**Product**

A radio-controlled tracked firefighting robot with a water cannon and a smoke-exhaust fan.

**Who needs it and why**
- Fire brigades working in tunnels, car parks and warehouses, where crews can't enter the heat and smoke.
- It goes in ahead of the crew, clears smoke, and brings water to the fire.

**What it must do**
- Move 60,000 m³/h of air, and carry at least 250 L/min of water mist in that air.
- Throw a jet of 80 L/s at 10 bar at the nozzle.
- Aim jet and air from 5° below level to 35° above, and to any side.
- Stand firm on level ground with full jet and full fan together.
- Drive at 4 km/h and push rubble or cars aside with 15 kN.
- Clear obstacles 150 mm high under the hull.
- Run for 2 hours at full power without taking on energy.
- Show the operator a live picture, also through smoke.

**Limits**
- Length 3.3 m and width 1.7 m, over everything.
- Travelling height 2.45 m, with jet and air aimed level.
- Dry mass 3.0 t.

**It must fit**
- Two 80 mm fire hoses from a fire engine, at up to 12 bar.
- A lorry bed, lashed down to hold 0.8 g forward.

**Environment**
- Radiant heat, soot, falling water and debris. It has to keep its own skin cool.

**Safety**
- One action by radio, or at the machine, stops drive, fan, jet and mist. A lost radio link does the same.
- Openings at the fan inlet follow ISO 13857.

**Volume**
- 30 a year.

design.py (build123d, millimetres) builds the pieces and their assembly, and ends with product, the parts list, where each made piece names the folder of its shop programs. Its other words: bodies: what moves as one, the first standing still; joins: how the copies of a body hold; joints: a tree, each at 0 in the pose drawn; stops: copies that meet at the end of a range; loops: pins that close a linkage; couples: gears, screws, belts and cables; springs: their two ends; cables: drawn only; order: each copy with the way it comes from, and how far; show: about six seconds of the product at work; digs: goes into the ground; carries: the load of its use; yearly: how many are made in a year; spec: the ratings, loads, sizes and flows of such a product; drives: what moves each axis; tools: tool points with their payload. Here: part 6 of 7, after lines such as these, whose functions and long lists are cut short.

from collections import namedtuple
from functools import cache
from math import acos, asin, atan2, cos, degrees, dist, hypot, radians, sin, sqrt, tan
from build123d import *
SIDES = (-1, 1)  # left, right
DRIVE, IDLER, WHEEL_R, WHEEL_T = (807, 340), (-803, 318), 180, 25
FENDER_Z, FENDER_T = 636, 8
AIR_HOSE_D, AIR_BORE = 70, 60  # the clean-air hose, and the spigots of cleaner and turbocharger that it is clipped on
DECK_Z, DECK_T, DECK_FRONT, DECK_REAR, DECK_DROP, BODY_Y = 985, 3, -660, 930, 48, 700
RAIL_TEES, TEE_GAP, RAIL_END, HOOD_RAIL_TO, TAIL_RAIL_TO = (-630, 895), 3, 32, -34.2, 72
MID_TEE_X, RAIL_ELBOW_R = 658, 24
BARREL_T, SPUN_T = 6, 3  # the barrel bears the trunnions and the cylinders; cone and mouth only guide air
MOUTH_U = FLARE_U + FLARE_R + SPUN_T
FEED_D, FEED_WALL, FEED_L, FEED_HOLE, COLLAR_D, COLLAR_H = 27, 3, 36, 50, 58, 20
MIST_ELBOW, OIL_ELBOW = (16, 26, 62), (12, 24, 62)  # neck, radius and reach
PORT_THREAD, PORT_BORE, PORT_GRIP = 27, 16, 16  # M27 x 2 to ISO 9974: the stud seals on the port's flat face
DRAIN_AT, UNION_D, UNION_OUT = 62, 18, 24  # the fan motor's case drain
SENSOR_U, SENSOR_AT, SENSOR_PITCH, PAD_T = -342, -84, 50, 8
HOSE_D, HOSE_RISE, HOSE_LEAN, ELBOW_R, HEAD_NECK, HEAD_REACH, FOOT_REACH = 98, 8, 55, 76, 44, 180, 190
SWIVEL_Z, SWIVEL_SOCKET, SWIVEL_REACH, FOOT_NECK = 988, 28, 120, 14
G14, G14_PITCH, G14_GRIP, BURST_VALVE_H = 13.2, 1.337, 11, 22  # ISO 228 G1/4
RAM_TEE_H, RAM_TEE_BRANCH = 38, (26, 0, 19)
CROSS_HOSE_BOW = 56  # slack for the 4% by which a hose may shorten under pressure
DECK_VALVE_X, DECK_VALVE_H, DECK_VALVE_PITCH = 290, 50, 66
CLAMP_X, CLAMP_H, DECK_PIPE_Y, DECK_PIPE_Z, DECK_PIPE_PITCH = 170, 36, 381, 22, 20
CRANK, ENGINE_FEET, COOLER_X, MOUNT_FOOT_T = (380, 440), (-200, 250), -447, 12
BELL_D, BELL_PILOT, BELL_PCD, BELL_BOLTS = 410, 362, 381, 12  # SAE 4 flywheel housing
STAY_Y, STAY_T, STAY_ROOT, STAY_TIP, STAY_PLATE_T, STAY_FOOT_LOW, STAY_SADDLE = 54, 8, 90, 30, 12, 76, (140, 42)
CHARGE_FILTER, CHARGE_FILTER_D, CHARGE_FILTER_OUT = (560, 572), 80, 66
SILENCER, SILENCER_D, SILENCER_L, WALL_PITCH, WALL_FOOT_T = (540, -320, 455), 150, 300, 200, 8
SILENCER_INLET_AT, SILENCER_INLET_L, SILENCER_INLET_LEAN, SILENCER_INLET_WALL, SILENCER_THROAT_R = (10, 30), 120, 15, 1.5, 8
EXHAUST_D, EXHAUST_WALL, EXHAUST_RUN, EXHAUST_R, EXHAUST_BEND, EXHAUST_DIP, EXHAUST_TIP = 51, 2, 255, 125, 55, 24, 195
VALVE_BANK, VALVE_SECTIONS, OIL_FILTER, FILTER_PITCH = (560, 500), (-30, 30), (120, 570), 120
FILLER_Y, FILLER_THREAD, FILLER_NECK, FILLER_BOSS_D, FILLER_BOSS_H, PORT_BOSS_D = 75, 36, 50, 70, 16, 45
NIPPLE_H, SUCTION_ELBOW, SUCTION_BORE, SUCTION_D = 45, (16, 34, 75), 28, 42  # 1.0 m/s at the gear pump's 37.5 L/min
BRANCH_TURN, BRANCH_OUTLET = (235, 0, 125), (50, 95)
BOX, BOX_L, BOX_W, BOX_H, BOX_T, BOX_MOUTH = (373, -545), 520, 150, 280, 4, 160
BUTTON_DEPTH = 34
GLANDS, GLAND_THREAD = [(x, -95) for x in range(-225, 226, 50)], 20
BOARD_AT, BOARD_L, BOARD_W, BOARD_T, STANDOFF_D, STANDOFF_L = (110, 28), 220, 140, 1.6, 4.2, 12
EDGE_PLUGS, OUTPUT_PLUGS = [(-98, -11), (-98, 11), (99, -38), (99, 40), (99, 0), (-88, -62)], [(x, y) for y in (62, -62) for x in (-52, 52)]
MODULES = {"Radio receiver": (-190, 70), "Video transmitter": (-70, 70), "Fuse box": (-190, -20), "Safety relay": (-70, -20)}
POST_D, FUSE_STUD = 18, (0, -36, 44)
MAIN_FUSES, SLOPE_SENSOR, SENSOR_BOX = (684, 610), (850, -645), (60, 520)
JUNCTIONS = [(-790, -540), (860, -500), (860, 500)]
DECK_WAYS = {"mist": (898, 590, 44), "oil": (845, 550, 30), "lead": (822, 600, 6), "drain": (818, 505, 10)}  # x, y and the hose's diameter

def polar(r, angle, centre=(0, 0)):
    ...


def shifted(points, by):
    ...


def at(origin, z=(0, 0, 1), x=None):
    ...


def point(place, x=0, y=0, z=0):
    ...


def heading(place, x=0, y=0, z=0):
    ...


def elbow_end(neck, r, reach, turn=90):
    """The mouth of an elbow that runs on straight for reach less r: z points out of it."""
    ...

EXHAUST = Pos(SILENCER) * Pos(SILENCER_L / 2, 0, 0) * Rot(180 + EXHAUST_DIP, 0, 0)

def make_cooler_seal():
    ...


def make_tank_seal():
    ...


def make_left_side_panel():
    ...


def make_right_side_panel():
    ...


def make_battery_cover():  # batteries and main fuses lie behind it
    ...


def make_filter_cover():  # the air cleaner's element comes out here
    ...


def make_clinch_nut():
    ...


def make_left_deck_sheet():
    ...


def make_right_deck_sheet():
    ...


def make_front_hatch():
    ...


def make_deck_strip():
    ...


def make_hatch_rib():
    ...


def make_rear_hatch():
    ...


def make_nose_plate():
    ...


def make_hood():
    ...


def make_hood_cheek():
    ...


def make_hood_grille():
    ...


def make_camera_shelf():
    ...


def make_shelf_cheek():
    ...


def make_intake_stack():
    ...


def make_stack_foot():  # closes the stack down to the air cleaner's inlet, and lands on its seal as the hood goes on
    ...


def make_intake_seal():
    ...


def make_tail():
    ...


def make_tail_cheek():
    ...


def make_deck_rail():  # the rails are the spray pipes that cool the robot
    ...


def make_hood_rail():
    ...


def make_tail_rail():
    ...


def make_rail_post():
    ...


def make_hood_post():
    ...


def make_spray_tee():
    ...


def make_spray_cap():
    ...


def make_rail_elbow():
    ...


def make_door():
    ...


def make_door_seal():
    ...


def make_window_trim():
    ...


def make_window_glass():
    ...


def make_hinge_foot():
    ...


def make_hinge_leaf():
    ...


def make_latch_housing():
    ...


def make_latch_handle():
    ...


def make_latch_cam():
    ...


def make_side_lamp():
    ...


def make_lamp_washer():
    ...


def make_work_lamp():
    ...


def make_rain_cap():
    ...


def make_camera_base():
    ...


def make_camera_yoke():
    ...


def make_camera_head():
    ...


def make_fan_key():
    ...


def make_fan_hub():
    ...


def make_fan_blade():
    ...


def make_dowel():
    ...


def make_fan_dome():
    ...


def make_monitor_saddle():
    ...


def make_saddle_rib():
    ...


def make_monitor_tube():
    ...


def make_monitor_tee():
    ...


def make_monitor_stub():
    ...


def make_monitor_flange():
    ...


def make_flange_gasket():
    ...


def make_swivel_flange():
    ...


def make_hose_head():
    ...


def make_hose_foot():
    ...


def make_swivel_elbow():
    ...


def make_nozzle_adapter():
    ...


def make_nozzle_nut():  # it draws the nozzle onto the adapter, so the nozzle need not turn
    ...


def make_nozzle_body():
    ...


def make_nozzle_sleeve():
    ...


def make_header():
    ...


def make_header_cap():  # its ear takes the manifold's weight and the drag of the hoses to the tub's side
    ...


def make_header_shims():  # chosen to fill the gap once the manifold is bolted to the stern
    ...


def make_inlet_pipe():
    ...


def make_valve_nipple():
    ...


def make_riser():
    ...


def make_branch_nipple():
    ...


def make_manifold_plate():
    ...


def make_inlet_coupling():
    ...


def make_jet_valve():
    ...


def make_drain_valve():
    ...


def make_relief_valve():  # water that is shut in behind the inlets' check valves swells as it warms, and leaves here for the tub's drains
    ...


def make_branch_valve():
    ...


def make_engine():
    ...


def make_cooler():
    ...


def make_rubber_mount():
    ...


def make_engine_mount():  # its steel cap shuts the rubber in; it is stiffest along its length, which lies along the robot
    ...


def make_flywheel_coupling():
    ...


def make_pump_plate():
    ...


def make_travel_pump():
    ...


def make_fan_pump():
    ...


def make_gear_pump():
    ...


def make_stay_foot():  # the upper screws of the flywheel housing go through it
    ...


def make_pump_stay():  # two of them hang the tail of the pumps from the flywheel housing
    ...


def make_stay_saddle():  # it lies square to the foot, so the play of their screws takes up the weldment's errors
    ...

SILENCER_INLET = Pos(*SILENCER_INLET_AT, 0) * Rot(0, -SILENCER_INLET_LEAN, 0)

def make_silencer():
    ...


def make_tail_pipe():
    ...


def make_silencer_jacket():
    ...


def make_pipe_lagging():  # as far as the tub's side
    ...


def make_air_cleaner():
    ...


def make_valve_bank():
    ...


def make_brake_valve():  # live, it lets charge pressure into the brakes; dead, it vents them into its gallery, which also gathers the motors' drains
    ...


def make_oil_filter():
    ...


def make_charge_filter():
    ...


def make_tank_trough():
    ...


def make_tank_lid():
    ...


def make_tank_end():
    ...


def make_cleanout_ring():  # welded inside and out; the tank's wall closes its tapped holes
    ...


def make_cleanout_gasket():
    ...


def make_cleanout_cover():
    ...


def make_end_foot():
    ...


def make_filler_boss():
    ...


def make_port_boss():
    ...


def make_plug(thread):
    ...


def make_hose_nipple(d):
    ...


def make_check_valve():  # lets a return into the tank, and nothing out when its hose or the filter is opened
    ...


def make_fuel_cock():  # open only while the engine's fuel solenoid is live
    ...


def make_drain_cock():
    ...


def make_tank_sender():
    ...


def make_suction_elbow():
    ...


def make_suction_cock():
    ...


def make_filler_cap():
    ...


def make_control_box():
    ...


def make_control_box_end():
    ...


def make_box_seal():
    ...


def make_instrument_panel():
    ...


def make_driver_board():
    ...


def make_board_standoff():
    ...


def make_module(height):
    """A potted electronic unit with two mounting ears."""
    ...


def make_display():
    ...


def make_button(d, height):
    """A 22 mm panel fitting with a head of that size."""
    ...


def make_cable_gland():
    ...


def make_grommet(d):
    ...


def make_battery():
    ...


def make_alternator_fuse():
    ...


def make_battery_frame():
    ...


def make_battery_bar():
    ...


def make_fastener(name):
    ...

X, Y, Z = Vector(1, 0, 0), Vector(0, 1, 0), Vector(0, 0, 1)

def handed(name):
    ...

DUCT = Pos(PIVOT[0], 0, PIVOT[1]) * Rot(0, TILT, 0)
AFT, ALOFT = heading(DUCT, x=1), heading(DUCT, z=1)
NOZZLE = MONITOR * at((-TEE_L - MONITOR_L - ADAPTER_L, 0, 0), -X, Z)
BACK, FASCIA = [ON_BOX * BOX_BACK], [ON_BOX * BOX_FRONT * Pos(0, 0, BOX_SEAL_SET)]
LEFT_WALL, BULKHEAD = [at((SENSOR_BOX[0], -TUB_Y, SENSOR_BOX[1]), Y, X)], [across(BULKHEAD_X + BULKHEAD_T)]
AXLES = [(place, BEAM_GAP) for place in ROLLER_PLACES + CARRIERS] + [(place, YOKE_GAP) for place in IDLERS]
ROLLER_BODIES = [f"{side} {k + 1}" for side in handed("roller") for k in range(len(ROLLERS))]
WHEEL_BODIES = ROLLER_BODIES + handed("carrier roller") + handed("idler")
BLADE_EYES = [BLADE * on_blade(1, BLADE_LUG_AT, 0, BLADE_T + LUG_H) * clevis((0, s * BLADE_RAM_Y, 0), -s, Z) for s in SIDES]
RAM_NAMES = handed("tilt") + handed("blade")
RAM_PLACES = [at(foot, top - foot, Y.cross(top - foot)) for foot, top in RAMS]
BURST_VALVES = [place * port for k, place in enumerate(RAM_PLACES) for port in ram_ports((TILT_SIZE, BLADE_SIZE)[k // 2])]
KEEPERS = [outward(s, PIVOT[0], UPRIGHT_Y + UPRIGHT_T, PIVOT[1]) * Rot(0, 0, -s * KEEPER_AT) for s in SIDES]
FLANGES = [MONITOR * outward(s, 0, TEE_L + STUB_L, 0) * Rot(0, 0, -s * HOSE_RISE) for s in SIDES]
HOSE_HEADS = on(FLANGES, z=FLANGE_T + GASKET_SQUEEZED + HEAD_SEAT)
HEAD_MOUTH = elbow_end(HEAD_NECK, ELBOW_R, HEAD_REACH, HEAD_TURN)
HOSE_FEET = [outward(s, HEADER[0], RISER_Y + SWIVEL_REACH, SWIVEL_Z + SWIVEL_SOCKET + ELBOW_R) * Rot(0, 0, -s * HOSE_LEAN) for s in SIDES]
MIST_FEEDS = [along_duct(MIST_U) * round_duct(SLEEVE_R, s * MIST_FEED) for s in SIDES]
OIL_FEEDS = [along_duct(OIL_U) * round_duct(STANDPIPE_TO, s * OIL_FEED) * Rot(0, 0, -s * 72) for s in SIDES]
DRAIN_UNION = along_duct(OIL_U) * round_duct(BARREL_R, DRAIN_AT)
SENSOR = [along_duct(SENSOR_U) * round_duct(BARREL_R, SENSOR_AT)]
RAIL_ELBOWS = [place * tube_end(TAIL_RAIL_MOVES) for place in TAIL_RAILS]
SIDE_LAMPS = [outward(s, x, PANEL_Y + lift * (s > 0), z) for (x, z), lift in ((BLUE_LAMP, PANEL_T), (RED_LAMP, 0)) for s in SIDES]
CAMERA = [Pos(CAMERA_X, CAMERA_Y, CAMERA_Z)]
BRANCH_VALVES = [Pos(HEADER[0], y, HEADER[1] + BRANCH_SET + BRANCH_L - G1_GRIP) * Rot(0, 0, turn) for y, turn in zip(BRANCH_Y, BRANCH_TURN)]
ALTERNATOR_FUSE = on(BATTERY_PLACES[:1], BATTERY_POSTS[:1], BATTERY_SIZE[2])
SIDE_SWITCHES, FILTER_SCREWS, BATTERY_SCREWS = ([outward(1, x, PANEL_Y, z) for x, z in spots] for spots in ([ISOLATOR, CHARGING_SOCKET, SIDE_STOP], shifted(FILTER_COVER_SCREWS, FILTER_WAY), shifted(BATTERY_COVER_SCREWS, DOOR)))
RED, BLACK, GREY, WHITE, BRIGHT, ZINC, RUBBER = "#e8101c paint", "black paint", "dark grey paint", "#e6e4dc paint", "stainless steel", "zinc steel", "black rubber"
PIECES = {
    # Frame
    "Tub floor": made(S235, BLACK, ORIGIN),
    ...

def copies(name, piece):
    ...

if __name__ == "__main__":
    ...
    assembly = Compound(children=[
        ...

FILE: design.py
        *copies("Fan key", make_fan_key()),  # Fan key
        *copies("Fan hub", make_fan_hub()),  # Fan hub
        *copies("Fan blade", make_fan_blade()),  # Fan blade
        *copies("Blade dowel", make_dowel()),  # Blade dowel
        *copies("Fan blade screw", make_fastener("ISO4762 M10x35 A2")),  # Fan blade screw
        *copies("Balance screw", make_fastener("ISO4026 M10x16")),  # Balance screw
        *copies("Fan dome", make_fan_dome()),  # Fan dome
        *copies("Dome screw", make_fastener("ISO4762 M6x12 A2")),  # Dome screw
        *copies("Monitor saddle", make_monitor_saddle()),  # Monitor saddle
        *copies("Saddle rib", make_saddle_rib()),  # Saddle rib
        *copies("Monitor tube", make_monitor_tube()),  # Monitor tube
        *copies("Monitor tee", make_monitor_tee()),  # Monitor tee
        *copies("Monitor stub", make_monitor_stub()),  # Monitor stub
        *copies("Monitor flange", make_monitor_flange()),  # Monitor flange
        *copies("Flange gasket", make_flange_gasket()),  # Flange gasket
        *copies("Swivel flange", make_swivel_flange()),  # Swivel flange
        *copies("Hose head", make_hose_head()),  # Hose head
        *copies("Flange bolt", make_fastener("ISO4017 M16x40 A2")),  # Flange bolt
        *copies("Nozzle adapter", make_nozzle_adapter()),  # Nozzle adapter
        *copies("Nozzle body", make_nozzle_body()),  # Nozzle body
        *copies("Nozzle sleeve", make_nozzle_sleeve()),  # Nozzle sleeve
        *copies("Nozzle nut", make_nozzle_nut()),  # Nozzle nut
        *copies("Header", make_header()),  # Header
        *copies("Header cap", make_header_cap()),  # Header cap
        *copies("Inlet pipe", make_inlet_pipe()),  # Inlet pipe
        *copies("Valve nipple", make_valve_nipple()),  # Valve nipple
        *copies("Branch nipple", make_branch_nipple()),  # Branch nipple
        *copies("Manifold plate", make_manifold_plate()),  # Manifold plate
        *copies("Manifold bolt", make_fastener("ISO4017 M12x20")),  # Manifold bolt
        *copies("Header shims", make_header_shims()),  # Header shims
        *copies("Header bolt", make_fastener("ISO4017 M16x45")),  # Header bolt
        *copies("Header nut", make_fastener("ISO10511 M16")),  # Header nut
        *copies("Inlet coupling", make_inlet_coupling()),  # Inlet coupling
        *copies("Jet valve", make_jet_valve()),  # Jet valve
        *copies("Branch valve", make_branch_valve()),  # Branch valve
        *copies("Drain valve", make_drain_valve()),  # Drain valve
        *copies("Relief valve", make_relief_valve()),  # Relief valve
        *copies("Riser", make_riser()),  # Riser
        *copies("Swivel elbow", make_swivel_elbow()),  # Swivel elbow
        *copies("Hose foot", make_hose_foot()),  # Hose foot
        *copies("Rubber mount", make_rubber_mount()),  # Rubber mount
        *copies("Mount bolt", make_fastener("ISO4017 M12x25")),  # Mount bolt
        *copies("Engine mount", make_engine_mount()),  # Engine mount
        *copies("Engine mount screw", make_fastener("ISO4017 M12x20")),  # Engine mount screw
        *copies("Engine foot bolt", make_fastener("ISO4017 M16x30")),  # Engine foot bolt
        *copies("Engine", make_engine()),  # Engine
        *copies("Cooler", make_cooler()),  # Cooler
        *copies("Cooler seal", make_cooler_seal()),  # Cooler seal
        *copies("Tank seal", make_tank_seal()),  # Tank seal
        *copies("Air grommet", make_grommet(AIR_HOSE_D)),  # Air grommet
        *copies("Hose grommet", make_grommet(12)),  # Hose grommet
        *copies("Stop lead grommet", make_grommet(6)),  # Stop lead grommet
        *copies("Flywheel coupling", make_flywheel_coupling()),  # Flywheel coupling
        *copies("Coupling screw", make_fastener("ISO4762 M10x25")),  # Coupling screw
        *copies("Pump plate", make_pump_plate()),  # Pump plate
        *copies("Bell screw", make_fastener("ISO4762 M10x40")),  # Bell screw
        *copies("Travel pump", make_travel_pump()),  # Travel pump
        *copies("Fan pump", make_fan_pump()),  # Fan pump
        *copies("Gear pump", make_gear_pump()),  # Gear pump
        *copies("Pump screw", make_fastener("ISO4762 M12x30")),  # Pump screw
        *copies("Stay foot", make_stay_foot()),  # Stay foot
        *copies("Pump stay", make_pump_stay()),  # Pump stay
        *copies("Stay saddle", make_stay_saddle()),  # Stay saddle
        *copies("Stay screw", make_fastener("ISO4762 M10x50")),  # Stay screw
        *copies("Saddle screw", make_fastener("ISO4762 M12x30")),  # Saddle screw
        *copies("Charge filter", make_charge_filter()),  # Charge filter
        *copies("Charge filter bolt", make_fastener("ISO4017 M8x16")),  # Charge filter bolt
        *copies("Silencer", make_silencer()),  # Silencer
        *copies("Tail pipe", make_tail_pipe()),  # Tail pipe
        *copies("Silencer jacket", make_silencer_jacket()),  # Silencer jacket
        *copies("Pipe lagging", make_pipe_lagging()),  # Pipe lagging
        *copies("Valve bank", make_valve_bank()),  # Valve bank
        *copies("Brake valve", make_brake_valve()),  # Brake valve
        *copies("Oil filter", make_oil_filter()),  # Oil filter
        *copies("Wall bolt", make_fastener("ISO4017 M8x16")),  # Wall bolt
        *copies("Air cleaner", make_air_cleaner()),  # Air cleaner
        *copies("Intake seal", make_intake_seal()),  # Intake seal
        *copies("Tank trough", make_tank_trough()),  # Tank trough
        *copies("Tank end", make_tank_end()),  # Tank end
        *copies("Tank lid", make_tank_lid()),  # Tank lid
        *copies("Filler boss", make_filler_boss()),  # Filler boss
        *copies("Filler cap", make_filler_cap()),  # Filler cap
        *copies("Port boss", make_port_boss()),  # Port boss
        *copies("Cleanout ring", make_cleanout_ring()),  # Cleanout ring

        *copies("Cleanout gasket", make_cleanout_gasket()),  # Cleanout gasket
        *copies("Cleanout cover", make_cleanout_cover()),  # Cleanout cover
        *copies("Cleanout bolt", make_fastener("ISO4017 M8x16")),  # Cleanout bolt
        *copies("Check valve", make_check_valve()),  # Check valve
        *copies("Fuel cock", make_fuel_cock()),  # Fuel cock
        *copies("Drain cock", make_drain_cock()),  # Drain cock
        *copies("Fuel nipple", make_hose_nipple(12)),  # Fuel nipple
        *copies("Return nipple", make_hose_nipple(18)),  # Return nipple
        *copies("Case nipple", make_hose_nipple(28)),  # Case nipple
        *copies("Suction elbow", make_suction_elbow()),  # Suction elbow
        *copies("Suction cock", make_suction_cock()),  # Suction cock
        *copies("Tank sender", make_tank_sender()),  # Tank sender
        *copies("Port plug", make_plug(PORT_THREAD)),  # Port plug
        *copies("Drain plug", make_plug(FILLER_THREAD)),  # Drain plug
        *copies("End foot", make_end_foot()),  # End foot
        *copies("Foot bolt", make_fastener("ISO4017 M8x16")),  # Foot bolt
        *copies("Control box", make_control_box()),  # Control box
        *copies("Control box end", make_control_box_end()),  # Control box end
        *copies("Board standoff", make_board_standoff()),  # Board standoff
        *copies("Driver board", make_driver_board()),  # Driver board
        *copies("Board screw", make_fastener("ISO7380 M3x6")),  # Board screw
        *copies("Radio receiver", make_module(38)),  # Radio receiver
        *copies("Video transmitter", make_module(30)),  # Video transmitter
        *copies("Fuse box", make_module(34)),  # Fuse box
        *copies("Safety relay", make_module(46)),  # Safety relay
        *copies("Junction box", make_module(36)),  # Junction box
        *copies("Main fuse box", make_module(40)),  # Main fuse box
        *copies("Module screw", make_fastener("ISO7380 M4x8")),  # Module screw
        *copies("Cable gland", make_cable_gland()),  # Cable gland
        *copies("Gland nut", make_fastener("ISO4035 M20x1.5")),  # Gland nut
        *copies("Box seal", make_box_seal()),  # Box seal
        *copies("Instrument panel", make_instrument_panel()),  # Instrument panel
        *copies("Instrument screw", make_fastener("ISO7380 M4x8")),  # Instrument screw
        *copies("Display", make_display()),  # Display
        *copies("Push button", make_button(26, 14)),  # Push button
        *copies("Stop button", make_button(42, 32)),  # Stop button
        *copies("Antenna", make_button(80, 26)),  # Antenna
        *copies("Isolator", make_button(50, 24)),  # Isolator
        *copies("Charging socket", make_button(36, 16)),  # Charging socket
        *copies("Button nut", make_fastener("ISO4035 M22")),  # Button nut
        *copies("Battery", make_battery()),  # Battery
        *copies("Alternator fuse", make_alternator_fuse()),  # Alternator fuse
        *copies("Battery frame", make_battery_frame()),  # Battery frame
        *copies("Battery bar", make_battery_bar()),  # Battery bar
        *copies("Battery rod", make_fastener("ROD M8x230")),  # Battery rod
        *copies("Battery nut", make_fastener("ISO10511 M8")),  # Battery nut
        *copies("Left side panel", make_left_side_panel()),  # Left side panel
        *copies("Right side panel", make_right_side_panel()),  # Right side panel
        *copies("Panel screw", make_fastener("ISO7380 M6x8 A2")),  # Panel screw
        *copies("Battery cover", make_battery_cover()),  # Battery cover
        *copies("Battery cover screw", make_fastener("ISO7380 M6x10 A2")),  # Battery cover screw
        *copies("Filter cover", make_filter_cover()),  # Filter cover
        *copies("Clinch nut", make_clinch_nut()),  # Clinch nut
        *copies("Filter cover screw", make_fastener("ISO7380 M5x10 A2")),  # Filter cover screw
        *copies("Blue lamp", make_side_lamp()),  # Blue lamp
        *copies("Red lamp", make_side_lamp()),  # Red lamp
        *copies("Work lamp", make_work_lamp()),  # Work lamp
        *copies("Lamp washer", make_lamp_washer()),  # Lamp washer
        *copies("Lamp nut", make_fastener("ISO4035 M12")),  # Lamp nut
        *copies("Nose plate", make_nose_plate()),  # Nose plate
        *copies("Nose screw", make_fastener("ISO7380 M6x10 A2")),  # Nose screw
        *copies("Left deck sheet", make_left_deck_sheet()),  # Left deck sheet
        *copies("Right deck sheet", make_right_deck_sheet()),  # Right deck sheet
        *copies("Front hatch", make_front_hatch()),  # Front hatch
        *copies("Deck strip", make_deck_strip()),  # Deck strip
        *copies("Rear hatch", make_rear_hatch()),  # Rear hatch
        *copies("Hatch rib", make_hatch_rib()),  # Hatch rib
        *copies("Hatch screw", make_fastener("ISO7380 M6x12 A2")),  # Hatch screw
        *copies("Deck screw", make_fastener("ISO7380 M6x12 A2")),  # Deck screw
        *copies("Mist grommet", make_grommet(DECK_WAYS["mist"][2])),  # Mist grommet
        *copies("Oil grommet", make_grommet(DECK_WAYS["oil"][2])),  # Oil grommet
        *copies("Lead grommet", make_grommet(DECK_WAYS["lead"][2])),  # Lead grommet
        *copies("Drain grommet", make_grommet(DECK_WAYS["drain"][2])),  # Drain grommet
        *copies("Hood", make_hood()),  # Hood
        *copies("Hood cheek", make_hood_cheek()),  # Hood cheek
        *copies("Hood grille", make_hood_grille()),  # Hood grille
        *copies("Tapping screw", make_fastener("TAPPING 4.2x9.5 A2")),  # Tapping screw
        *copies("Intake stack", make_intake_stack()),  # Intake stack
        *copies("Stack foot", make_stack_foot()),  # Stack foot
        *copies("Rain cap", make_rain_cap()),  # Rain cap
        *copies("Camera shelf", make_camera_shelf()),  # Camera shelf
        *copies("Shelf cheek", make_shelf_cheek()),  # Shelf cheek
        *copies("Camera base", make_camera_base()),  # Camera base
        *copies("Camera yoke", make_camera_yoke()),  # Camera yoke
        *copies("Camera head", make_camera_head()),  # Camera head
        *copies("Camera screw", make_fastener("ISO4762 M6x16 A2")),  # Camera screw
        *copies("Tail", make_tail()),  # Tail
        *copies("Tail cheek", make_tail_cheek()),  # Tail cheek
        *copies("Cover screw", make_fastener("ISO7380 M6x16 A2")),  # Cover screw
        *copies("Deck rail", make_deck_rail()),  # Deck rail
        *copies("Tail rail", make_tail_rail()),  # Tail rail
        *copies("Hood rail", make_hood_rail()),  # Hood rail
        *copies("Rail post", make_rail_post()),  # Rail post
        *copies("Hood post", make_hood_post()),  # Hood post
        *copies("Post screw", make_fastener("ISO4762 M6x12 A2")),  # Post screw
        *copies("Spray tee", make_spray_tee()),  # Spray tee
        *copies("Spray cap", make_spray_cap()),  # Spray cap
        *copies("Rail elbow", make_rail_elbow()),  # Rail elbow
        *copies("Door", make_door()),  # Door
        *copies("Door seal", make_door_seal()),  # Door seal
        *copies("Window glass", make_window_glass()),  # Window glass
        *copies("Window trim", make_window_trim()),  # Window trim
        *copies("Hinge foot", make_hinge_foot()),  # Hinge foot
        *copies("Hinge leaf", make_hinge_leaf()),  # Hinge leaf
        *copies("Hinge screw", make_fastener("ISO7380 M5x12 A2")),  # Hinge screw
        *copies("Hinge nut", make_fastener("ISO10511 M5x0.8 A2")),  # Hinge nut
        *copies("Latch housing", make_latch_housing()),  # Latch housing
        *copies("Latch handle", make_latch_handle()),  # Latch handle
        *copies("Latch nut", make_fastener("ISO4035 M16x1.5")),  # Latch nut
        *copies("Latch cam", make_latch_cam()),  # Latch cam
        *copies("Latch screw", make_fastener("ISO7380 M5x12 A2")),  # Latch screw
    ])


# ---------------------------------------------------------------- joins


def every(*pieces):
    return [f"{piece}-{k + 1}" for piece in pieces for k in range(len(PIECES[piece].places))]


def share(piece, k, of=2):
    names = every(piece)
    return names[k * len(names) // of : (k + 1) * len(names) // of]


def named(what):
    """Copies, given as a piece, a copy or a list of copies."""
    return what if isinstance(what, list) else every(what) if what in PIECES else [what]


def place_of(copy):
    piece, _, number = copy.rpartition("-")
    return PIECES[piece].places[int(number) - 1]


def joined(how, first, *others):
    """Joins the copies of the first to those of each other piece, in equal shares."""
    joins = []
    for other in others:
        a, b = named(first), named(other)
        count = max(len(a), len(b))
        joins += [[a[k * len(a) // count], b[k * len(b) // count], how] for k in range(count)]
    return joins


TUB_SIDES, FENDERS, SPINES = every("Left tub side", "Right tub side"), every("Left fender", "Right fender"), every("Left upright spine", "Right upright spine")
DECK_SHEETS = every("Left deck sheet", "Right deck sheet")
HATCHES = {"Front hatch": every("Hatch rib")[:3], "Rear hatch": every("Hatch rib")[3:]}
WHEEL_COPIES, AXLE_COPIES = every("Track roller", "Carrier roller", "Idler"), every("Roller shaft", "Carrier shaft", "Idler shaft")

# Screws without a lock nut are set with threadlocker, and pipe threads and holes in the control box and the door with sealant; neither is listed
JOINS = [
    # MAG fillet welds; 309L filler wherever stainless meets plain steel
    *joined("weld", TUB_SIDES, "Tub floor", "Bow plate", "Stern plate", "Bulkhead", "Cross tube-1", "Cross tube-2", *every("Ram beam"), "Motor collar", FENDERS),
    *joined("weld", "Tub floor", "Engine bearer", "Bow plate", "Stern plate", "Bulkhead"),
    *joined("weld", "Bulkhead", "Ram beam-1"),
    *joined("weld", FENDERS, "Sponson rib", "Side frame"),
    *joined("weld", "Side frame", "Sponson rib", "Nose floor", "Stern plate", *every("Cover bar")),
    *joined("weld", "Bow plate", "Nose floor", "Ram beam-2"),
    *joined("weld", "Stern plate", "Tow eye"),
    *joined("weld", "Top frame", "Stringer"),
    *joined("weld", "Right fender", "Battery frame"),
    *joined("weld", "Inner track plate", "Cross tube-1", "Cross tube-2", "Motor collar", "Beam cover", "Spring abutment"),
    *joined("weld", "Spring abutment", "Beam cover"),
    *joined("weld", "Outer track plate", "Beam cover", "Skirt standoff", "Eye block", "Spring abutment"),
    *joined("weld", "Eye block", "Lashing eye"),
    *joined("press", "Skirt", share("Clinch nut", 0)),
    *joined("weld", "Yoke back", "Yoke arm", "Spring guide"),
    *joined("weld", "Blade plate", "Blade rib", "Blade arm", "Blade beam", "Blade gusset", "Blade lug"),
    *joined("weld", "Blade beam", "Blade arm", "Blade gusset", "Blade lug"),
    *[join for k, base in enumerate(("Cylinder foot", "Ram beam-1", "Bow plate")) for join in joined("weld", base, share("Lug", k, 3))],
    *joined("weld", "Upright foot", "Upright", SPINES),
    *joined("weld", "Upright", SPINES),
    *joined("weld", "Barrel", "Barrel cone", "Bell mouth", "Trunnion boss", "Trunnion cheek", "Clevis shelf", "Clevis gusset", "Sensor pad", "Drain union", "Stator vane", "Monitor saddle", "Saddle rib"),
    *joined("weld", "Barrel cone", "Cone flange"),
    *joined("weld", "Trunnion cap", "Trunnion boss", "Trunnion cheek"),
    *joined("weld", "Clevis shelf", "Clevis ear", "Clevis gusset"),
    *joined("weld", "Motor pod", "Stator vane", "Motor plate", "Pod ring"),
    *joined("weld", "Pump stay", "Stay foot", "Stay saddle"),
    *joined("weld", "Tank trough", "Tank end", "Tank lid", "Port boss", "Cleanout ring", share("Filler boss", 1)),
    *joined("weld", "Tank lid", "Tank end", share("Filler boss", 0)),
    *joined("weld", "Control box", "Control box end"),
    *joined("weld", every("Tank end", "Control box end"), "End foot"),
    # TIG welds
    *joined("weld", "Monitor saddle", "Saddle rib", "Monitor tube"),
    *joined("weld", "Monitor tube", "Monitor tee", "Nozzle adapter"),
    *joined("weld", "Monitor stub", "Monitor tee", "Monitor flange"),
    *joined("weld", "Outlet sleeve", "Sleeve ring", "Outlet bead", "Outlet lip", "Mist ring", "Mist fairing"),
    *joined("weld", "Sleeve ring", "Outlet lip"),
    *joined("weld", "Mist ring", "Nozzle boss", "Mist nipple"),
    *joined("weld", "Guard band", "Guard ring", "Guard mesh"),
    *joined("weld", "Header", "Header cap", "Inlet pipe", "Valve nipple", "Branch nipple"),
    *joined("weld", "Manifold plate", "Inlet pipe"),
    *joined("weld", "Silencer", "Tail pipe"),
    *joined("weld", "Hood", "Hood cheek", "Intake stack", "Camera shelf", "Shelf cheek"),
    *joined("weld", "Camera shelf", "Shelf cheek"),
    *joined("weld", "Intake stack", "Stack foot"),
    *joined("weld", "Tail", "Tail cheek"),
    *[join for hatch, ribs in HATCHES.items() for join in joined("weld", hatch, ribs)],
    *joined("weld", every("Deck rail", "Tail rail", "Hood rail"), every("Rail post", "Hood post")),
    *joined("press", "Blade arm", "Arm bush"),
    *joined("press", "Trunnion boss", "Trunnion race"),
    *joined("press", "Fan hub", "Fan spindle", "Blade dowel"),
    *joined("press", "Control box", "Board standoff"),
    *joined("press", "Right side panel", share("Clinch nut", 1)),
    # Ferrules bite into the rails; their nuts undo, so that hood and tail come off
    *joined("crimp", "Deck rail", "Spray tee"),
    *joined("crimp", "Hood rail", "Spray cap", every("Spray tee")[0::3]),
    *joined("crimp", "Tail rail", "Rail elbow", every("Spray tee")[2::3]),
    *joined("clamp", "Battery-1", "Alternator fuse"),
    *joined("snap", DECK_SHEETS, "Mist grommet", "Oil grommet", "Lead grommet"),
    *joined("snap", "Right deck sheet", "Drain grommet"),
    *joined("snap", "Bulkhead", "Air grommet", "Hose grommet", "Stop lead grommet"),
    *joined("glue", "Bulkhead", "Cooler seal"),
    *joined("glue", "Tank lid", "Tank seal"),
    *joined("glue", "Air cleaner", "Intake seal"),
    *joined("glue", "Door", "Door seal", "Window glass", "Window trim"),
    *joined("glue", "Instrument panel", "Box seal"),
]

# ---------------------------------------------------------------- order of assembly


def first(what):
    return [{"put": named(what)}]


def put(what, way, travel):
    return [{"put": named(what), "from": way, "travel": travel}]


def steer(what, *moves):
    return [{"put": named(what), "path": moves}]


def wound(what):
    return [{"put": [copy], "in_place": "wound"} for copy in named(what)]


def fit(what, travel, sign=1, then=()):
    """Each copy comes in along its own z, as a screw does; those that point one way share a step."""
    ways = {}
    for copy in named(what):
        ways.setdefault(tuple(round(v, 6) + 0.0 for v in heading(place_of(copy), z=sign)), []).append(copy)
    return [step for way, names in ways.items() for step in (steer(names, Vector(way) * travel, *then) if then else put(names, way, travel))]


def from_sides(what, travel):
    return [step for s in SIDES for step in put([copy for copy in named(what) if place_of(copy).position.Y * s > 0], s * Y, travel)]


def bench(name, *steps):
    return [{"group": name, "steps": [step for some in steps for step in some]}]


def running_gear_steps():
    steps, wheels = [], [list(unit) for unit in zip(WHEEL_COPIES, AXLE_COPIES)]
    for k, body in enumerate(WHEEL_BODIES[:-2]):
        steps += put(wheels[k], -Z if body in ROLLER_BODIES else heading(AXLES[k][0], z=1), 240)
    steps += fit(every("End washer")[:-1], 38) + fit(every("End bolt")[:-1], 34)
    for k, (s, yoke) in enumerate(zip(SIDES, handed("yoke"))):
        adjuster = bench(f"adjuster {k + 1}", first(share("Track adjuster", k) + share("Adjuster plunger", k)), put(share("Tension rod", k), -X, 40), put(share("Recoil spring", k), -X, 400))
        steps += adjuster + bench(yoke, first(share("Yoke back", k)), put(share("Yoke arm", k), -X, 20), put(share("Spring guide", k), X, 20), fit(share("Slide block", k), 20), fit(share("Slide bolt", k), 30),
                                  put(f"@adjuster {k + 1}", X, 400), put(share("Tension nut", k), -X, 300),  # a press holds the spring meanwhile
                                  put(wheels[k - 2], -X, 240), fit(share("Idler bolt", k), 50))
        steps += put(f"@{yoke}", -X, 1200) + steer(share("Plunger bolt", k), X * 70, s * Y * 200)
        steps += put(share("Travel motor", k) + share("Travel hub", k), s * Y, 400)
    steps += fit("Travel motor screw", 140, then=[Z * 800]) + fit("Sprocket", 220) + fit("Sprocket screw", 220)
    return steps + wound("Track")  # hooked on the sprocket and levered over the idler before the adjuster is filled


def tank_steps(k, *fittings):
    return bench(f"tank {k + 1}", first(share("Tank trough", k)), fit(share("Tank end", k), 20), fit(share("Port boss", k), 20), put(share("Tank lid", k), Z, 20), fit(every("Filler boss")[k::2], 20),
                 put(share("End foot", k, 3), -Z, 60), put(share("Tank seal", k), Z, 20), *[fit(share(f"Cleanout {piece}", k), 30) for piece in ("ring", "gasket", "cover", "bolt")],
                 *[fit(fitting, 130) for fitting in (*fittings, share("Tank sender", k), share("Drain cock", k))]) + put(f"@tank {k + 1}", Z, 450)


def rail_steps(rail, k, posts):
    return bench(f"{rail} {k + 1}", first(share(rail, k)), fit(share(posts[0], posts[1] + k, len(every(posts[0])) // 3), 20, -1))


def deck_steps(k):
    tees = [put(tee, way, travel) for tee, way, travel in zip(share("Spray tee", k), (-X, X, X), (70, 310, 70))]
    return bench(f"deck sheet {k + 1}", first(DECK_SHEETS[k]), fit(every("Mist grommet", "Oil grommet", "Lead grommet")[k::2] + every("Drain grommet") * k, 20), put(f"@Deck rail {k + 1}", Z, 20),
                 fit(share("Post screw", k, 6), 70), *tees) + put(f"@deck sheet {k + 1}", Z, 80)


def pin_steps(k, *then):
    return fit(share("Clevis pin", k, 5), 85, then=then) + fit(share("Pin nut", k, 5), 26, then=then)


def flange_bolt_steps():
    """The bolts pass the hose's elbow on either side."""
    return [step for k in range(4) for step in steer(share("Flange bolt", k, 4), *[heading(FLANGES[k // 2], 0, y, z) for y, z in ((0, 42), (42 * (-1) ** k, 0), (0, 400))])]


def cylinder(k):
    return [every("Tilt cylinder", "Blade cylinder")[k], every("Tilt rod", "Blade rod")[k]]


def cylinder_steps(k, way, travel, *fittings):
    name = f"{RAM_NAMES[k]} cylinder"
    return bench(name, first(cylinder(k)), fit(share("Burst valve", k, 4), 20), *[fit(fitting, 20) for fitting in fittings]) + put(f"@{name}", way, travel)


ORDER = [
    # The welded frame
    *first("Tub floor"), *put("Engine bearer", Z, 320), *from_sides(TUB_SIDES, 30), *put("Cross tube", Y, 960), *put("Ram beam-2", Z, 200),
    *bench("ram beam", first("Ram beam-1"), put(share("Lug", 1, 3), -X, 20)), *put("@ram beam", Z, 200),  # its four lugs are reamed in line before it goes between the sides
    *put("Bulkhead", Z, 480),
    *put("Bow plate", -X, 30), *put(share("Lug", 2, 3), -X, 30), *put("Stern plate", X, 30), *put("Tow eye", X, 30),
    *from_sides("Motor collar", 60), *from_sides("Inner track plate", 230), *from_sides("Beam cover", 230), *from_sides("Spring abutment", 230), *from_sides("Outer track plate", 60), *from_sides("Skirt standoff", 60), *from_sides("Eye block", 60), *from_sides("Lashing eye", 60),
    *put(FENDERS, Z, 250), *put("Nose floor", Z, 60), *put("Battery frame", Z, 60), *put("Sponson rib", Z, 60), *from_sides("Side frame", 100), *fit("Cover bar", 60),
    *running_gear_steps(),
    # Blade
    *bench("blade", first("Blade plate"), from_sides("Blade rib", 40), put("Blade gusset", X - Z, 100), *[put(piece, heading(BLADE_EYES[0], y=1), 200) for piece in ("Blade beam", "Blade lug", "Blade arm")], fit("Arm bush", 40),
           fit("Wear edge", 30), fit("Edge bolt", 40), fit("Edge nut", 30)),
    *cylinder_steps(2, -X, 600, "Cylinder elbow"), *cylinder_steps(3, -X, 600, "Cylinder tee"), *pin_steps(1, Z * 250, X * 110 + Z * 110, Z * 300), *put("@blade", -X, 400), *pin_steps(2), *pin_steps(3),
    # Exhaust and water manifold
    *bench("exhaust", first("Silencer"), put("Tail pipe", X, 20), wound("Silencer jacket")), *steer("@exhaust", heading(EXHAUST, *polar(-150, EXHAUST_BEND)), -X * 150, Z * 650),
    *bench("manifold", first("Header"), fit("Inlet pipe", 40), fit("Valve nipple", 40), fit("Branch nipple", 40), from_sides("Header cap", 20), put("Manifold plate", X, 70), put("Jet valve", Z, 40), put("Branch valve", Z, 220), fit(every("Drain valve", "Relief valve"), 30)),
    *steer("@manifold", -X * 50, Z * 70, -X * 190, Z * 450), *fit("Manifold bolt", 100), *put("Header shims", Z, 100), *fit("Header bolt", 60), *fit("Header nut", 40, then=[Z * 90, X * 400]),
    *fit("Inlet coupling", 100), *wound("Pipe lagging"),
    *fit("Antenna", 130), *fit(every("Button nut")[4:6], 40),
    # Power pack
    *steer(every("Valve bank", "Oil filter"), -Y * 20, Z * 650), *put("Brake valve", Z, 800), *fit("Wall bolt", 130), *steer("Junction box-4", Y * 20, Z * 500), *fit(every("Module screw")[-2:], 130), *put("Rubber mount", Z, 800),
    *put("Engine mount", Z, 800), *put("Engine mount screw", Z, 800),
    *bench("pump stay", first("Stay foot"), put("Pump stay", X, 20), put("Stay saddle", -Z, 40)),
    *bench("power pack", first("Engine"), fit("Flywheel coupling", 70), fit("Coupling screw", 80), fit("Pump plate", 30, -1), fit("Bell screw", 50),
           *[fit(pump, 80) + fit(share("Pump screw", k, 3), 34, then=[Z * 260]) for k, pump in enumerate(("Travel pump", "Fan pump", "Gear pump"))],
           put("@pump stay", Z, 150), fit("Stay screw", 62, then=[Z * 150]), fit("Saddle screw", 100), fit("Charge filter", 160), fit("Charge filter bolt", 160)),
    *steer("@power pack", -X * 100, Z * 800), *steer("Cooler", -X * 17.5, Z * 750), *put("Mount bolt", Z, 750), *put("Engine foot bolt", Z, 750), *put("Cooler seal", Z, 700), *fit(every("Air grommet", "Hose grommet", "Stop lead grommet"), 20),
    *tank_steps(0, "Drain plug", "Port plug", "Fuel cock", "Check valve-1", "Fuel nipple"), *tank_steps(1, "Suction elbow", "Suction cock", every("Check valve")[1:], "Return nipple", "Case nipple"),
    *put("Air cleaner", Z, 360), *put("Intake seal", Z, 120),
    # Electrics
    *bench("instrument panel", first("Instrument panel"), fit("Box seal", 20, -1), fit("Display", 20), fit(every("Instrument screw")[6:], 20), fit([*every("Push button"), "Stop button-1"], 70), fit(every("Button nut")[:4], 40)),
    *bench("control box", first("Control box"), fit("Control box end", 20), put(share("End foot", 2, 3), -Z, 20), fit("Board standoff", 20, -1), fit("Cable gland", 20), fit("Gland nut", 25, then=[Z * 80, -Y * 125]),
           fit(every("Driver board", *MODULES), 160), fit(every("Board screw") + every("Module screw")[:8], 160), put("@instrument panel", -Y, 50), fit(every("Instrument screw")[:6], 40)),
    *put("@control box", Z, 360), *put("Foot bolt", Z, 360), *put([*every("Junction box")[:3], "Main fuse box-1"], Z, 360), *put(every("Module screw")[8:-2], Z, 360),
    *put("Tilt sensor-2", Z, 360), *put(share("Sensor screw", 1), Z, 360),
    *put("Battery", Z, 360), *put("Battery rod", Z, 360), *put("Battery bar", Z, 150), *put("Battery nut", Z, 150), *put("Alternator fuse", Z, 150),
    # Body
    *bench("top frame", first("Top frame"), put("Stringer", -Z, 20)), *put("@top frame", Z, 70), *fit("Top frame screw", 40),
    *bench("left panel", first("Left side panel"), fit(["Blue lamp-1", "Red lamp-1"], 30), fit(["Lamp nut-1", "Lamp nut-3"], 20)),
    *bench("right panel", first("Right side panel"), fit(share("Clinch nut", 1), 20), fit(["Red lamp-2", "Isolator-1", "Charging socket-1", "Stop button-2"], 50), fit(["Lamp nut-4", *every("Button nut")[6:9]], 40)),
    *bench("filter cover", first("Filter cover"), fit("Blue lamp-2", 30), fit("Lamp nut-2", 20)),
    *put("@left panel", -Y, 120), *put("@right panel", Y, 120), *fit("Panel screw", 80), *put("Nose plate", Z, 300), *fit("Nose screw", 80),
    *put("@filter cover", Y, 120), *put("Battery cover", Y, 120), *fit(every("Filter cover screw", "Battery cover screw"), 90),
    *[step for k in (0, 1) for rail, posts in (("Deck rail", ("Rail post", 0)), ("Tail rail", ("Rail post", 2)), ("Hood rail", ("Hood post", 0))) for step in rail_steps(rail, k, posts)],
    *deck_steps(0), *deck_steps(1), *fit("Deck screw", 80), *put("Deck strip", Z, 80),
    *[step for hatch, ribs in HATCHES.items() for step in bench(hatch.lower(), first(hatch), put(ribs, -Z, 20)) + put(f"@{hatch.lower()}", Z, 120)], *fit("Hatch screw", 80), *fit("Filler cap", 100),
    *bench("hood", first("Hood"), from_sides("Hood cheek", 20), put("Intake stack", Z, 100), put("Stack foot", -Z, 160), put("Shelf cheek", Z, 200), put("Camera shelf", Z, 200), put("Hood grille", Z, 60), fit(every("Tapping screw")[:6], 40),
           put("Rain cap", Z, 50), fit(every("Tapping screw")[6:], 60), fit("Work lamp", 40), fit("Lamp washer", 30), fit(every("Lamp nut")[4:], 30), put("@Hood rail 1", Z, 100), put("@Hood rail 2", Z, 100), fit(share("Post screw", 2, 3), 60), fit("Spray cap", 30)),
    *steer("@hood", -X * 25, Z * 400),
    *bench("tail", first("Tail"), from_sides("Tail cheek", 20), put("Rail elbow", heading(RAIL_ELBOWS[0], x=-1), 60), *[steer(f"@Tail rail {k}", heading(RAIL_ELBOWS[0], z=-22), heading(RAIL_ELBOWS[0], x=-100)) for k in (1, 2)], fit(share("Post screw", 1, 3), 60),
           fit("Stop button-3", 100), fit("Button nut-10", 40)),
    *steer("@tail", X * 25, Z * 600), *fit("Cover screw", 40), *fit("Riser", 200),
    *[step for k in (0, 1) for step in put(share("Swivel elbow", k) + share("Hose foot", k), Z, 80)],
    *put(every("Camera base", "Camera yoke", "Camera head"), Z, 240), *[step for screw in every("Camera screw") for step in steer(screw, Z * 80, (place_of(screw).position - CAMERA[0].position) * 1.5)],
    # Uprights and tilt cylinders
    *[step for k, s in enumerate(SIDES) for step in (
        *bench(f"upright {k + 1}", first(share("Upright foot", k)), put(share("Upright", k), Z, 20), put(SPINES[k], s * Y, 100)), *put(f"@upright {k + 1}", Z, 320),
        *bench(f"cylinder foot {k + 1}", first(share("Cylinder foot", k)), put(share("Lug", k, 6), Z, 20)), *put(f"@cylinder foot {k + 1}", Z, 320))],
    *fit(every("Upright bolt", "Deck bolt"), 60), *cylinder_steps(0, Z, 100), *cylinder_steps(1, Z, 100), *pin_steps(0), *fit("Counterbalance valve", 100), *fit("Valve screw", 100), *fit("Pipe clamp", 100), *fit("Clamp screw", 100),
    # Duct
    *bench("stator", first("Motor pod"), put("Motor plate", AFT, 20), put("Pod ring", -AFT, 20), *[put(vane, heading(place_of(vane), y=1), 20) for vane in every("Stator vane")]),
    *bench("monitor", first("Monitor tee"), fit("Monitor tube", 20), fit("Nozzle adapter", 20), fit("Monitor stub", 20), fit("Monitor flange", 20)),
    *bench("mist ring", first("Mist ring"), fit("Nozzle boss", 20)),
    *bench("sleeve", first("Outlet sleeve"), fit("Ring stop screw", 20), put("@mist ring", -AFT, 130), fit("Mist nipple", 20), put("Mist fairing", AFT, 320), put("Sleeve ring", AFT, 20), put("Outlet bead", -AFT, 20), put("Outlet lip", -ALOFT, 60),
           fit("Mist nozzle", 120), fit("Feed collar", 50), fit("Mist elbow", 20)),
    # The blades of a set are matched to 2 g. The rotor is balanced in two planes to ISO 21940 G6.3, 180 g mm in each; that decides the places and lengths of its set screws, which go in with thread locker.
    *bench("rotor", first("Fan hub"), fit("Blade dowel", 20), fit("Fan blade", 20), fit("Fan blade screw", 270), fit("Balance screw", 40)),
    *bench("fan drive", first(every("Spindle case", "Fan spindle")), put(every("Fan motor", "Fan motor shaft"), -AFT, 60), fit(share("Fan motor screw", 0), 200)),
    *bench("guard", first("Guard ring"), fit("Guard band", 20), fit("Guard mesh", 20)),
    *bench("duct", first("Barrel"), put("@stator", AFT, 550), put("Barrel cone", -AFT, 20), put("Bell mouth", AFT, 20), put("Cone flange", -AFT, 20),
           fit("Trunnion boss", 140), *[put(share("Trunnion cheek", k), s * Y, 180) for k, s in enumerate(SIDES)], fit("Trunnion cap", 180),
           from_sides("Clevis shelf", 160), put("Clevis ear", -ALOFT, 100), *[put(share("Clevis gusset", k), ALOFT + s * Y, 150) for k, s in enumerate(SIDES)],
           fit("Sensor pad", 40), fit("Drain union", 140), put("Monitor saddle", ALOFT, 40), put("Saddle rib", ALOFT, 60), put("@monitor", ALOFT, 200), fit(every("Trunnion race", "Trunnion ball"), 60),
           put("@fan drive", -AFT, 850), fit(share("Fan motor screw", 1), 320), fit("Bonded seal", 480), fit("Standpipe bush", 120), fit("Bush nut", 60, then=[-AFT * 520]), fit("Standpipe", 500), fit("Bush screw", 30),
           put("Fan dome-2", -AFT, 420), fit(share("Dome screw", 1), 420),
           put("@sleeve", -AFT, 20), fit("Sleeve screw", 40), steer("Fan key", -ALOFT * 15, AFT * 280), put("@rotor", AFT, 300), put(every("End washer")[-1], AFT, 240), put(every("End bolt")[-1], AFT, 240),
           put("Fan dome-1", AFT, 200), fit(share("Dome screw", 0), 200), put("@guard", AFT, 20), fit("Guard screw", 80), *[steer(nut, -AFT * 14, (place_of(nut).position - point(DUCT, MOUTH_U - SPUN_T)) / 2) for nut in every("Guard nut")],
           steer(every("Nozzle nut", "Nozzle body", "Nozzle sleeve"), heading(NOZZLE, z=32), ALOFT * 250), fit("Flange gasket", 100), *[put(share("Swivel flange", k) + share("Hose head", k), s * Y, 100) for k, s in enumerate(SIDES)], flange_bolt_steps(),
           fit(every("Oil elbow", "Oil elbow nut"), 140), fit("Tilt sensor-1", 40), fit(share("Sensor screw", 0), 50)),
    *put("@duct", Z, 700), *put("Trunnion shims", Z, 100), *fit("Pivot pin", 100), *put("Keeper plate", heading(KEEPERS[0], x=1), 20), *fit("Keeper bolt", 40), *pin_steps(4),
    # Door and skirts
    *bench("door", first("Door"), put("Window glass", Y, 30), put("Window trim", -Y, 20), put("Door seal", Y, 30), *[put([f"Hinge foot-{k}", f"Hinge leaf-{k}"], -Y, 40) for k in (1, 2)],
           fit(share("Hinge screw", 1), 30), fit("Hinge nut", 30), put(every("Latch housing", "Latch handle"), -Y, 50), fit("Latch nut", 40), put("Latch cam", Y, 20), fit("Latch screw", 20)),
    *steer("@door", -X * 22, -Y * 100), *fit(share("Hinge screw", 0), 80),
    *[step for k, s in enumerate(SIDES) for step in bench(f"skirt {k + 1}", first(share("Skirt", k)), fit(share("Clinch nut", k, 4), 20)) + put(f"@skirt {k + 1}", s * Y, 80)],
    *fit("Skirt bolt", 90), *from_sides("Access plate", 80), *fit("Access screw", 80),
]

# ---------------------------------------------------------------- hoses and cables

BRAID, SHEATH, BEND = "stainless steel", "black plastic cable sheath", 3.7  # the radius of a laid bend, in diameters


def draped(start, start_way, between, end, end_way, bodies):
    """Stops of a hose that hangs free; the first ones move with those bodies."""
    points = [Vector(p) for p in (start, *between, end)]
    ways = [((b - a) / (b - a).length ** 2 + (c - b) / (c - b).length ** 2).normalized() for a, b, c in zip(points, points[1:], points[2:])]
    return [list(stop) for stop in zip(bodies + ["frame"] * len(points), points, [start_way, *ways, end_way])]


def bundle(k, on_duct, with_head, with_foot):
    """The bodies of a hose that lies on the duct and then follows a jet hose."""
    return ["duct"] * on_duct + [handed("hose head")[k]] * with_head + [handed("hose foot")[k]] * with_foot


def hung(k, start, start_way, loop, name, lying=()):
    """Stops of a thin hose from its fitting on the duct to the deck. Nothing clamps it to the duct, so its first span bows as the duct tilts; two loose straps guide it beside a jet hose."""
    between = [[body, Vector(x, SIDES[k] * y, z), Vector(u, SIDES[k] * v, w).normalized()] for body, ((x, y, z), (u, v, w)) in zip([*bundle(k, len(lying) + 1, 1, 1), "frame"], [*lying, *loop])]
    return [["duct", start, start_way], *between, ["frame", deck_way(name, SIDES[k]), -Z]]


def beside(loop, gap, *angles):
    """A loop that runs so far from another, at those angles round it from the inside of its bend."""
    return [(point(at(spot, way, Y.cross(Vector(way))), *polar(gap, angle)), way) for (spot, way), angle in zip(loop, angles)]


def laid(d, *corners, finish=RUBBER, after=(), ends_on="frame", bend=BEND):
    """A cable in straight runs and round bends; after: the free part that comes before it."""
    points = [Vector(p) for p in corners]
    ways = [(b - a).normalized() for a, b in zip(points, points[1:])]
    stops = [*after] or [["frame", points[0], ways[0]]]
    for corner, a, b in zip(points[1:], ways, ways[1:]):
        half = radians(a.get_angle(b)) / 2
        reach, rise = bend * d * tan(half), bend * d * (1 / cos(half) - 1)
        stops += [["frame", corner - a * reach, a], ["frame", corner + (b - a).normalized() * rise, (a + b).normalized()], ["frame", corner + b * reach, b]]
    return {"d": d, "finish": finish, "through": [*stops, [ends_on, points[-1], ways[-1]]]}


def tie(*hoses):
    """A strap round hoses, each given as its diameter and a stop; it lies square to the first."""
    body, centre, way = hoses[0][1]
    place, turns = at(centre, way), []
    rounds = [(d / 2 + 4, spot - along * ((spot - centre).dot(way) / along.dot(way))) for d, (_, spot, along) in hoses]
    for angle in range(0, 361, 30):
        out = heading(place, *polar(1, angle))
        turns.append([body, max((spot + out * r for r, spot in rounds), key=out.dot), way.cross(out)])
    return {"d": 5, "finish": "black plastic", "through": turns}


def mirrored(s, *points):
    return [(x, s * y, z) for x, y, z in points]


def ferrule(place, size, ahead=0):
    return point(place * elbow_end(*size), z=ahead)


def into_tank(fitting, z):
    """Up from that height into a fitting under a tank."""
    return (fitting.position.X, fitting.position.Y, z), point(fitting, z=NIPPLE_H)


def deck_way(name, s, z=DECK_Z + 10):
    return Vector(DECK_WAYS[name][0], s * DECK_WAYS[name][1], z)


def ram_port(ram, port, ahead=0):
    return point(BURST_VALVES[2 * ram + port], z=BURST_VALVE_H + ahead)


def cross_hose(fittings):
    """From one blade cylinder to the other, in an arch."""
    left, right = ([body, point(fitting, *RAM_TEE_BRANCH), Y] for body, fitting in zip(handed("blade cylinder"), fittings))
    return {"d": 12, "finish": RUBBER, "through": [left, [left[0], (left[1] + right[1]) / 2 + heading(fittings[0], z=-CROSS_HOSE_BOW), Y], right]}


def socket(box, k, z=730):
    """Down from that height into a junction box."""
    x, y = JUNCTIONS[box][0] + 18 * (k % 4 - 1.5), JUNCTIONS[box][1] + 18 * (k // 4 - 1)
    return (x, y, z), (x, y, FENDER_Z + 36)


def wall_socket(k, out):
    """From so far off the tub's side into the senders' junction box."""
    return [point(LEFT_WALL[0], 18 * (k % 4 - 1.5), 18 * (k // 4 - 1), z) for z in (out, 36)]


def main_fuse(k, z):
    """Down from that height onto a stud of the main fuse box."""
    x, y = MAIN_FUSES[0] - 12 * (k - 1.5), MAIN_FUSES[1] + 18 * (k - 1.5)
    return (x, y, z), (x, y, FENDER_Z + 40)


def from_box(spot, height, gland, out=70, over=84, aside=0):
    """From a module or a plug of the board, out through a gland of the control box; aside: in a gland that takes two leads."""
    hole = GLANDS[gland][0] + aside, GLANDS[gland][1]
    return [point(BACK[0], *p, z) for p, z in ((spot, height), (spot, over), (hole, over), (hole, -out))]


def charge_port(way, ahead=0):
    return Vector(CHARGE_FILTER[0] + way * (CHARGE_FILTER_D / 2 + ahead), STAY_Y + STAY_T + CHARGE_FILTER_OUT, CHARGE_FILTER[1])

def side_cables(k, s):
    """What each side has alike."""
    head, foot = HOSE_HEADS[k] * HEAD_MOUTH, point(HOSE_FEET[k], FOOT_REACH, 0, FOOT_NECK + ELBOW_R)
    jet = draped(head.position, heading(head, z=1), mirrored(s, (1120, 575, 1770), (1220, 555, 1505), (1190, 545, 1375)), foot, heading(HOSE_FEET[k], x=-1), bundle(k, 0, 2, 3))
    mist = hung(k, ferrule(MIST_FEEDS[k] * Pos(0, 0, COLLAR_H), MIST_ELBOW), AFT, MIST_LOOP, "mist")
    oil = hung(k, ferrule(OIL_FEEDS[k], OIL_ELBOW), heading(OIL_FEEDS[k], x=1), OIL_LOOP, "oil")
    if s < 0:
        lead = hung(k, point(SENSOR[0], 30, 16, PAD_T + 20), AFT, LEAD_LOOP, "lead", [((245, 440, 1850), (7, 2, 5)), ((400, 425, 1885), (8, -1, 4))])
    else:
        lead = hung(k, point(NOZZLE, 0, 72, 186), Y, LEAD_LOOP, "lead", [((0, 175, 2345), (5, 4, -7)), ((225, 295, 2062), (7, 2, -6)), ((470, 335, 1965), (9, 3, -1))])
    valve, (reach, high), tail = BRANCH_VALVES[2 * k], BRANCH_OUTLET, [point(RAIL_ELBOWS[k], x, 0, TEE_GAP + RAIL_ELBOW_R) for x in (170, 70)]
    thin = {"mist": mist, "oil": oil, "lead": lead} | ({"drain": FAN_DRAIN} if s > 0 else {})
    cables = [
        {"d": HOSE_D, "finish": BRAID, "through": jet},
        *[tie((HOSE_D, jet[n]), *[(DECK_WAYS[name][2], hose[stop]) for name, hose in thin.items()]) for n, stop in ((1, -4), (3, -3))],
        tie(*[(DECK_WAYS[name][2], thin[name][-2]) for name in ("mist", "oil")]),
        laid(DECK_WAYS["mist"][2], deck_way("mist", s), deck_way("mist", s, point(valve, z=high).Z), point(valve, 195, 0, high), point(valve, reach, 0, high), finish=BRAID, after=mist),
        laid(DECK_WAYS["oil"][2], deck_way("oil", s), deck_way("oil", s, 865), *mirrored(s, (790, 165, 470), (790, 56, 470)), finish=BRAID, after=oil, bend=8),  # fan motor to fan pump
        laid(6, deck_way("lead", s), deck_way("lead", s, 720), *socket(k + 1, 8 * k, 720), finish=SHEATH, after=lead),  # tilt sensor on the left, nozzle on the right
        laid(14, *[point(BRANCH_VALVES[1], x, s * 8, high) for x in (reach, reach + 70)], *mirrored(s, (1130, 200, 690), (1130, 480, 680)), *tail),  # cooling water to the rail
        laid(5, point(SIDE_LAMPS[k + 2], z=-14), *mirrored(s, (833, 640, 807), (851, 630, 705)), *socket(k + 1, 8 * k + 1, 705)),  # red lamp
        laid(6, *mirrored(s, (1130, 400, 760), (1130, 445, 760), (1000, 470, 715)), *socket(k + 1, 7, 715)),  # jet valve
        laid(8, *mirrored(s, (DRIVE[0], 40, 215), (DRIVE[0], 290, 215), (DRIVE[0], 350, 308), (DRIVE[0], 390, 308))),  # brake valve to brake
        laid(10, *mirrored(s, (DRIVE[0], 390, 360), (DRIVE[0], 345, 360), (DRIVE[0], 270, 240), (775, 120, 240), (775, 40, 240))),  # travel motor's case drain, to the gallery
    ]
    for port in (0, 1):
        x, y = DRIVE[0] + 25 * SIDES[port], 180 - 32 * port
        cables.append(laid(24, *mirrored(s, (595 + 45 * port, 56, 380), (595 + 45 * port, y, 380), (x, y, DRIVE[1]), (x, 390, DRIVE[1]))))  # travel pump to travel motor
        x, y, z = DECK_VALVE_X + 22 * SIDES[port], DECK_PIPE_Y + DECK_PIPE_PITCH / 2 * SIDES[port], DECK_Z + DECK_PIPE_Z
        loop = mirrored(s, *[[(-140, 444, 1166), (-156, 416, 1096), (-124, 382, 1030)], [(-140, 470, 1204), (-180, 450, 1100), (-150, 410, 1030)]][port])
        loop = draped(ram_port(k, port), heading(RAM_PLACES[k], x=-1), loop, (-50, s * y, z), X, [f"{RAM_NAMES[k]} cylinder"] * 2)
        cables += [{"d": 12, "finish": "brass", "through": loop[:2]}, {"d": 12, "finish": RUBBER, "through": loop[1:]}]  # swept elbow and hose
        cables.append(laid(12, *mirrored(s, (-50, y, z), (x, y, z), (x, 62, z)), finish="brass"))  # on to the counterbalance valve
    return cables


# Points and directions on the right side. The fan's hoses are compact spiral hose DN19 for 350 bar, which bends to R120: they keep R140 at every tilt, and R240 under the deck.
# For that radius, and for the 35 by which their way changes over the tilt, their first span arches over the mist hoses
OIL_LOOP = [((729, 460, 1922), (79, 47, -38)), ((1090, 622, 1728), (46, -1, -89)), ((1127, 577, 1386), (-48, -38, -79)), ((895, 539, 1120), (-68, 13, -73))]
MIST_LOOP = [((618, 483, 1886), (90, 9, -43)), ((1054, 618, 1712), (36, 49, -80)), ((1123, 619, 1374), (-34, -22, -92)), ((922, 607, 1093), (-44, -33, -84))]
LEAD_LOOP, DRAIN_LOOP = beside(OIL_LOOP, 22, 165, 160, 140, 95), beside(OIL_LOOP, 26, -120, -65, -70, -120)
FAN_DRAIN = hung(1, point(DRAIN_UNION, z=UNION_OUT), heading(DRAIN_UNION, z=1), DRAIN_LOOP, "drain")
J6, J7, J8, J9, J1, J2, J3, J4, J10, J11 = shifted([*OUTPUT_PLUGS, *EDGE_PLUGS], BOARD_AT)
PLUG_TOP = STANDOFF_L - BOX_T + BOARD_T + 10
RADIO, VIDEO, FUSES, RELAY = MODULES.values()
TURBO_OUTLET = Vector(100, -200, 810)
DOWN_PIPE = [point(Pos(SILENCER) * SILENCER_INLET, z=z) for z in ((TURBO_OUTLET.Z - SILENCER[2]) / cos(radians(SILENCER_INLET_LEAN)), SILENCER_INLET_L)]


def jumper(d, a, a_height, b, b_height, over=70):
    """A lead inside the control box."""
    return laid(d, *[point(BACK[0], *p, z) for p, z in ((a, a_height), (a, over), (b, over), (b, b_height))])


def terminal(button, x=0, y=0):
    return point(button, x, y, -BUTTON_DEPTH)


# Supply rails
#   Battery rail: two 12 V 80 Ah batteries in series and the 55 A alternator, 24 V, 250 A at the starter; 35 mm2 through the isolator to the main fuse box, return by the
#     engine block. Main fuses: starter 250 A, control rail 40 A.
#     The alternator, by an 80 A fuse on the battery's post, and the charging socket, 16 A with its own fuse, lie on the batteries' side of the isolator. So the
#     isolator never parts the alternator from the batteries: turned off under way, it kills the control rail, and that shuts the fuel.
# Control rail: 24 V 30 A from the main fuse box to the fuse box, 2 x 6 mm2. Ways: board J1 20 A, radio 1 A, camera's and
#     nozzle's motors 5 A, display and inclinometers 1 A. J1 has two pins and J2 four, of 23 A each. The board clamps surges at 58 V, and all that lies on the rail there bears 60 or more.
#     Each output is a high-side switch behind a 2 A plug-in fuse, and is read back: a core that chafes to the frame blows its fuse, its load goes off, and the controller sees it.
#   Drive rail: 24 V 12 A from board J2 through one pole of the 40 A safety relay; its other pole feeds the camera's and the nozzle's motors. The relay's coil
#     lies in one hard-wired loop: the board's enable output J11, the radio receiver's stop contacts, which open on a remote stop or a lost link, and three stop
#     buttons (panel; tail and right side, each on its own lead by gland 7). The controller drops J11 when an output reads back wrongly. With the loop open the
#     pumps centre, the brake valve vents the spring brakes, the cylinders lock, jets and mist shut, the fuel cock shuts and the engine stops. Controller,
# lamps and the cooling spray stay on.
#   Logic rail: 5 V 0.5 A from the board's converter, of which 0.2 A is used; it also feeds the senders, through a fuse.
# Loads and inputs
#   Travel motors: travel pump's servos, 4 x 0.8 A, J6, by gland 9 and the right junction box. Their brakes: brake valve, 0.8 A, J6, the same way.
#   Fan motor: fan pump's servo, 0.8 A; tilt and blade cylinders: valve bank, 4 x 0.8 A; all J7, by gland 10 and the right junction box.
#   Jet valves 2 x 0.75 A and branch valves 3 x 0.4 A: J8, by gland 8 and the rear junction boxes.
#   Engine's fuel solenoid, start relay and throttle, 1.7 A, and the fuel cock, 0.3 A on the solenoid's output: J9, by gland 5. The cooling fan runs on the engine's belt.
#   Work lamps 1.5 A and warning lamps 0.8 A: J9, by glands 2 and 8 and the junction boxes.
# Camera's pan and tilt motors with their encoders, 1.7 A: CAN from J3, by gland 2 and the front junction box.
#   Nozzle actuator, 2.1 A, and the inclinometers on duct and frame: CAN from J3, by the rear junction boxes and the leads along the duct.
#   Engine's speed, coolant temperature and oil pressure, fuel level, hydraulic oil's level and temperature: J10, by gland 6 and the senders' junction box. The
#     controller sends them to display and radio, and strokes the pumps back when the speed droops, so that fan and tracks share the engine's 62 kW.
#   Radio receiver and display: CAN from J3. Radio's antenna: gland 1. Video antenna: gland 4. Push buttons: J4.
CABLES = [
    *[cable for k, s in enumerate(SIDES) for cable in side_cables(k, s)],
    # Battery rail
    laid(10, (344, 497, 852), (396, 497, 852)),
    laid(10, (135, 497, 861), (135, 497, 912), (600, 525, 895), (790, 535, 830), (795, 570, 719), terminal(SIDE_SWITCHES[0], 0, 6), finish="red rubber"),
    laid(10, terminal(SIDE_SWITCHES[0], 0, -6), (795, 610, 731), *main_fuse(3, 731), finish="red rubber"),
    laid(6, terminal(SIDE_SWITCHES[1]), (875, 635, 722), (804, 635, 722), terminal(SIDE_SWITCHES[0], 9, 2), finish="red rubber"),
    laid(10, (160, 200, 510), (160, 200, 790), (670, 310, 790), *main_fuse(2, 790), finish="red rubber"),
    laid(10, (605, 497, 861), (605, 497, 920), (330, 0, 800), (330, 0, 645)),
    laid(8, (-160, -195, 610), (230, -195, 610), (305, -150, 740), (305, 190, 740), (135, 330, 881), point(ALTERNATOR_FUSE[0], 0, FUSE_STUD[1] - 4, FUSE_STUD[2] - 4), finish="red rubber"),  # alternator
    laid(8, (340, BELL_D / 2, CRANK[1]), (340, 270, CRANK[1]), (VALVE_BANK[0] - WALL_PITCH / 2, 330, VALVE_BANK[1]), (VALVE_BANK[0] - WALL_PITCH / 2, 409, VALVE_BANK[1])),  # the frame's earth strap
    # Harness, gland by gland
    laid(6, *from_box((RADIO[0] - 30, RADIO[1]), 38, 0, 50), (300, -420, 925), (700, 250, 915), (1050, 540, 880), (1150, 540, 600), terminal(place_of("Antenna-2"))),
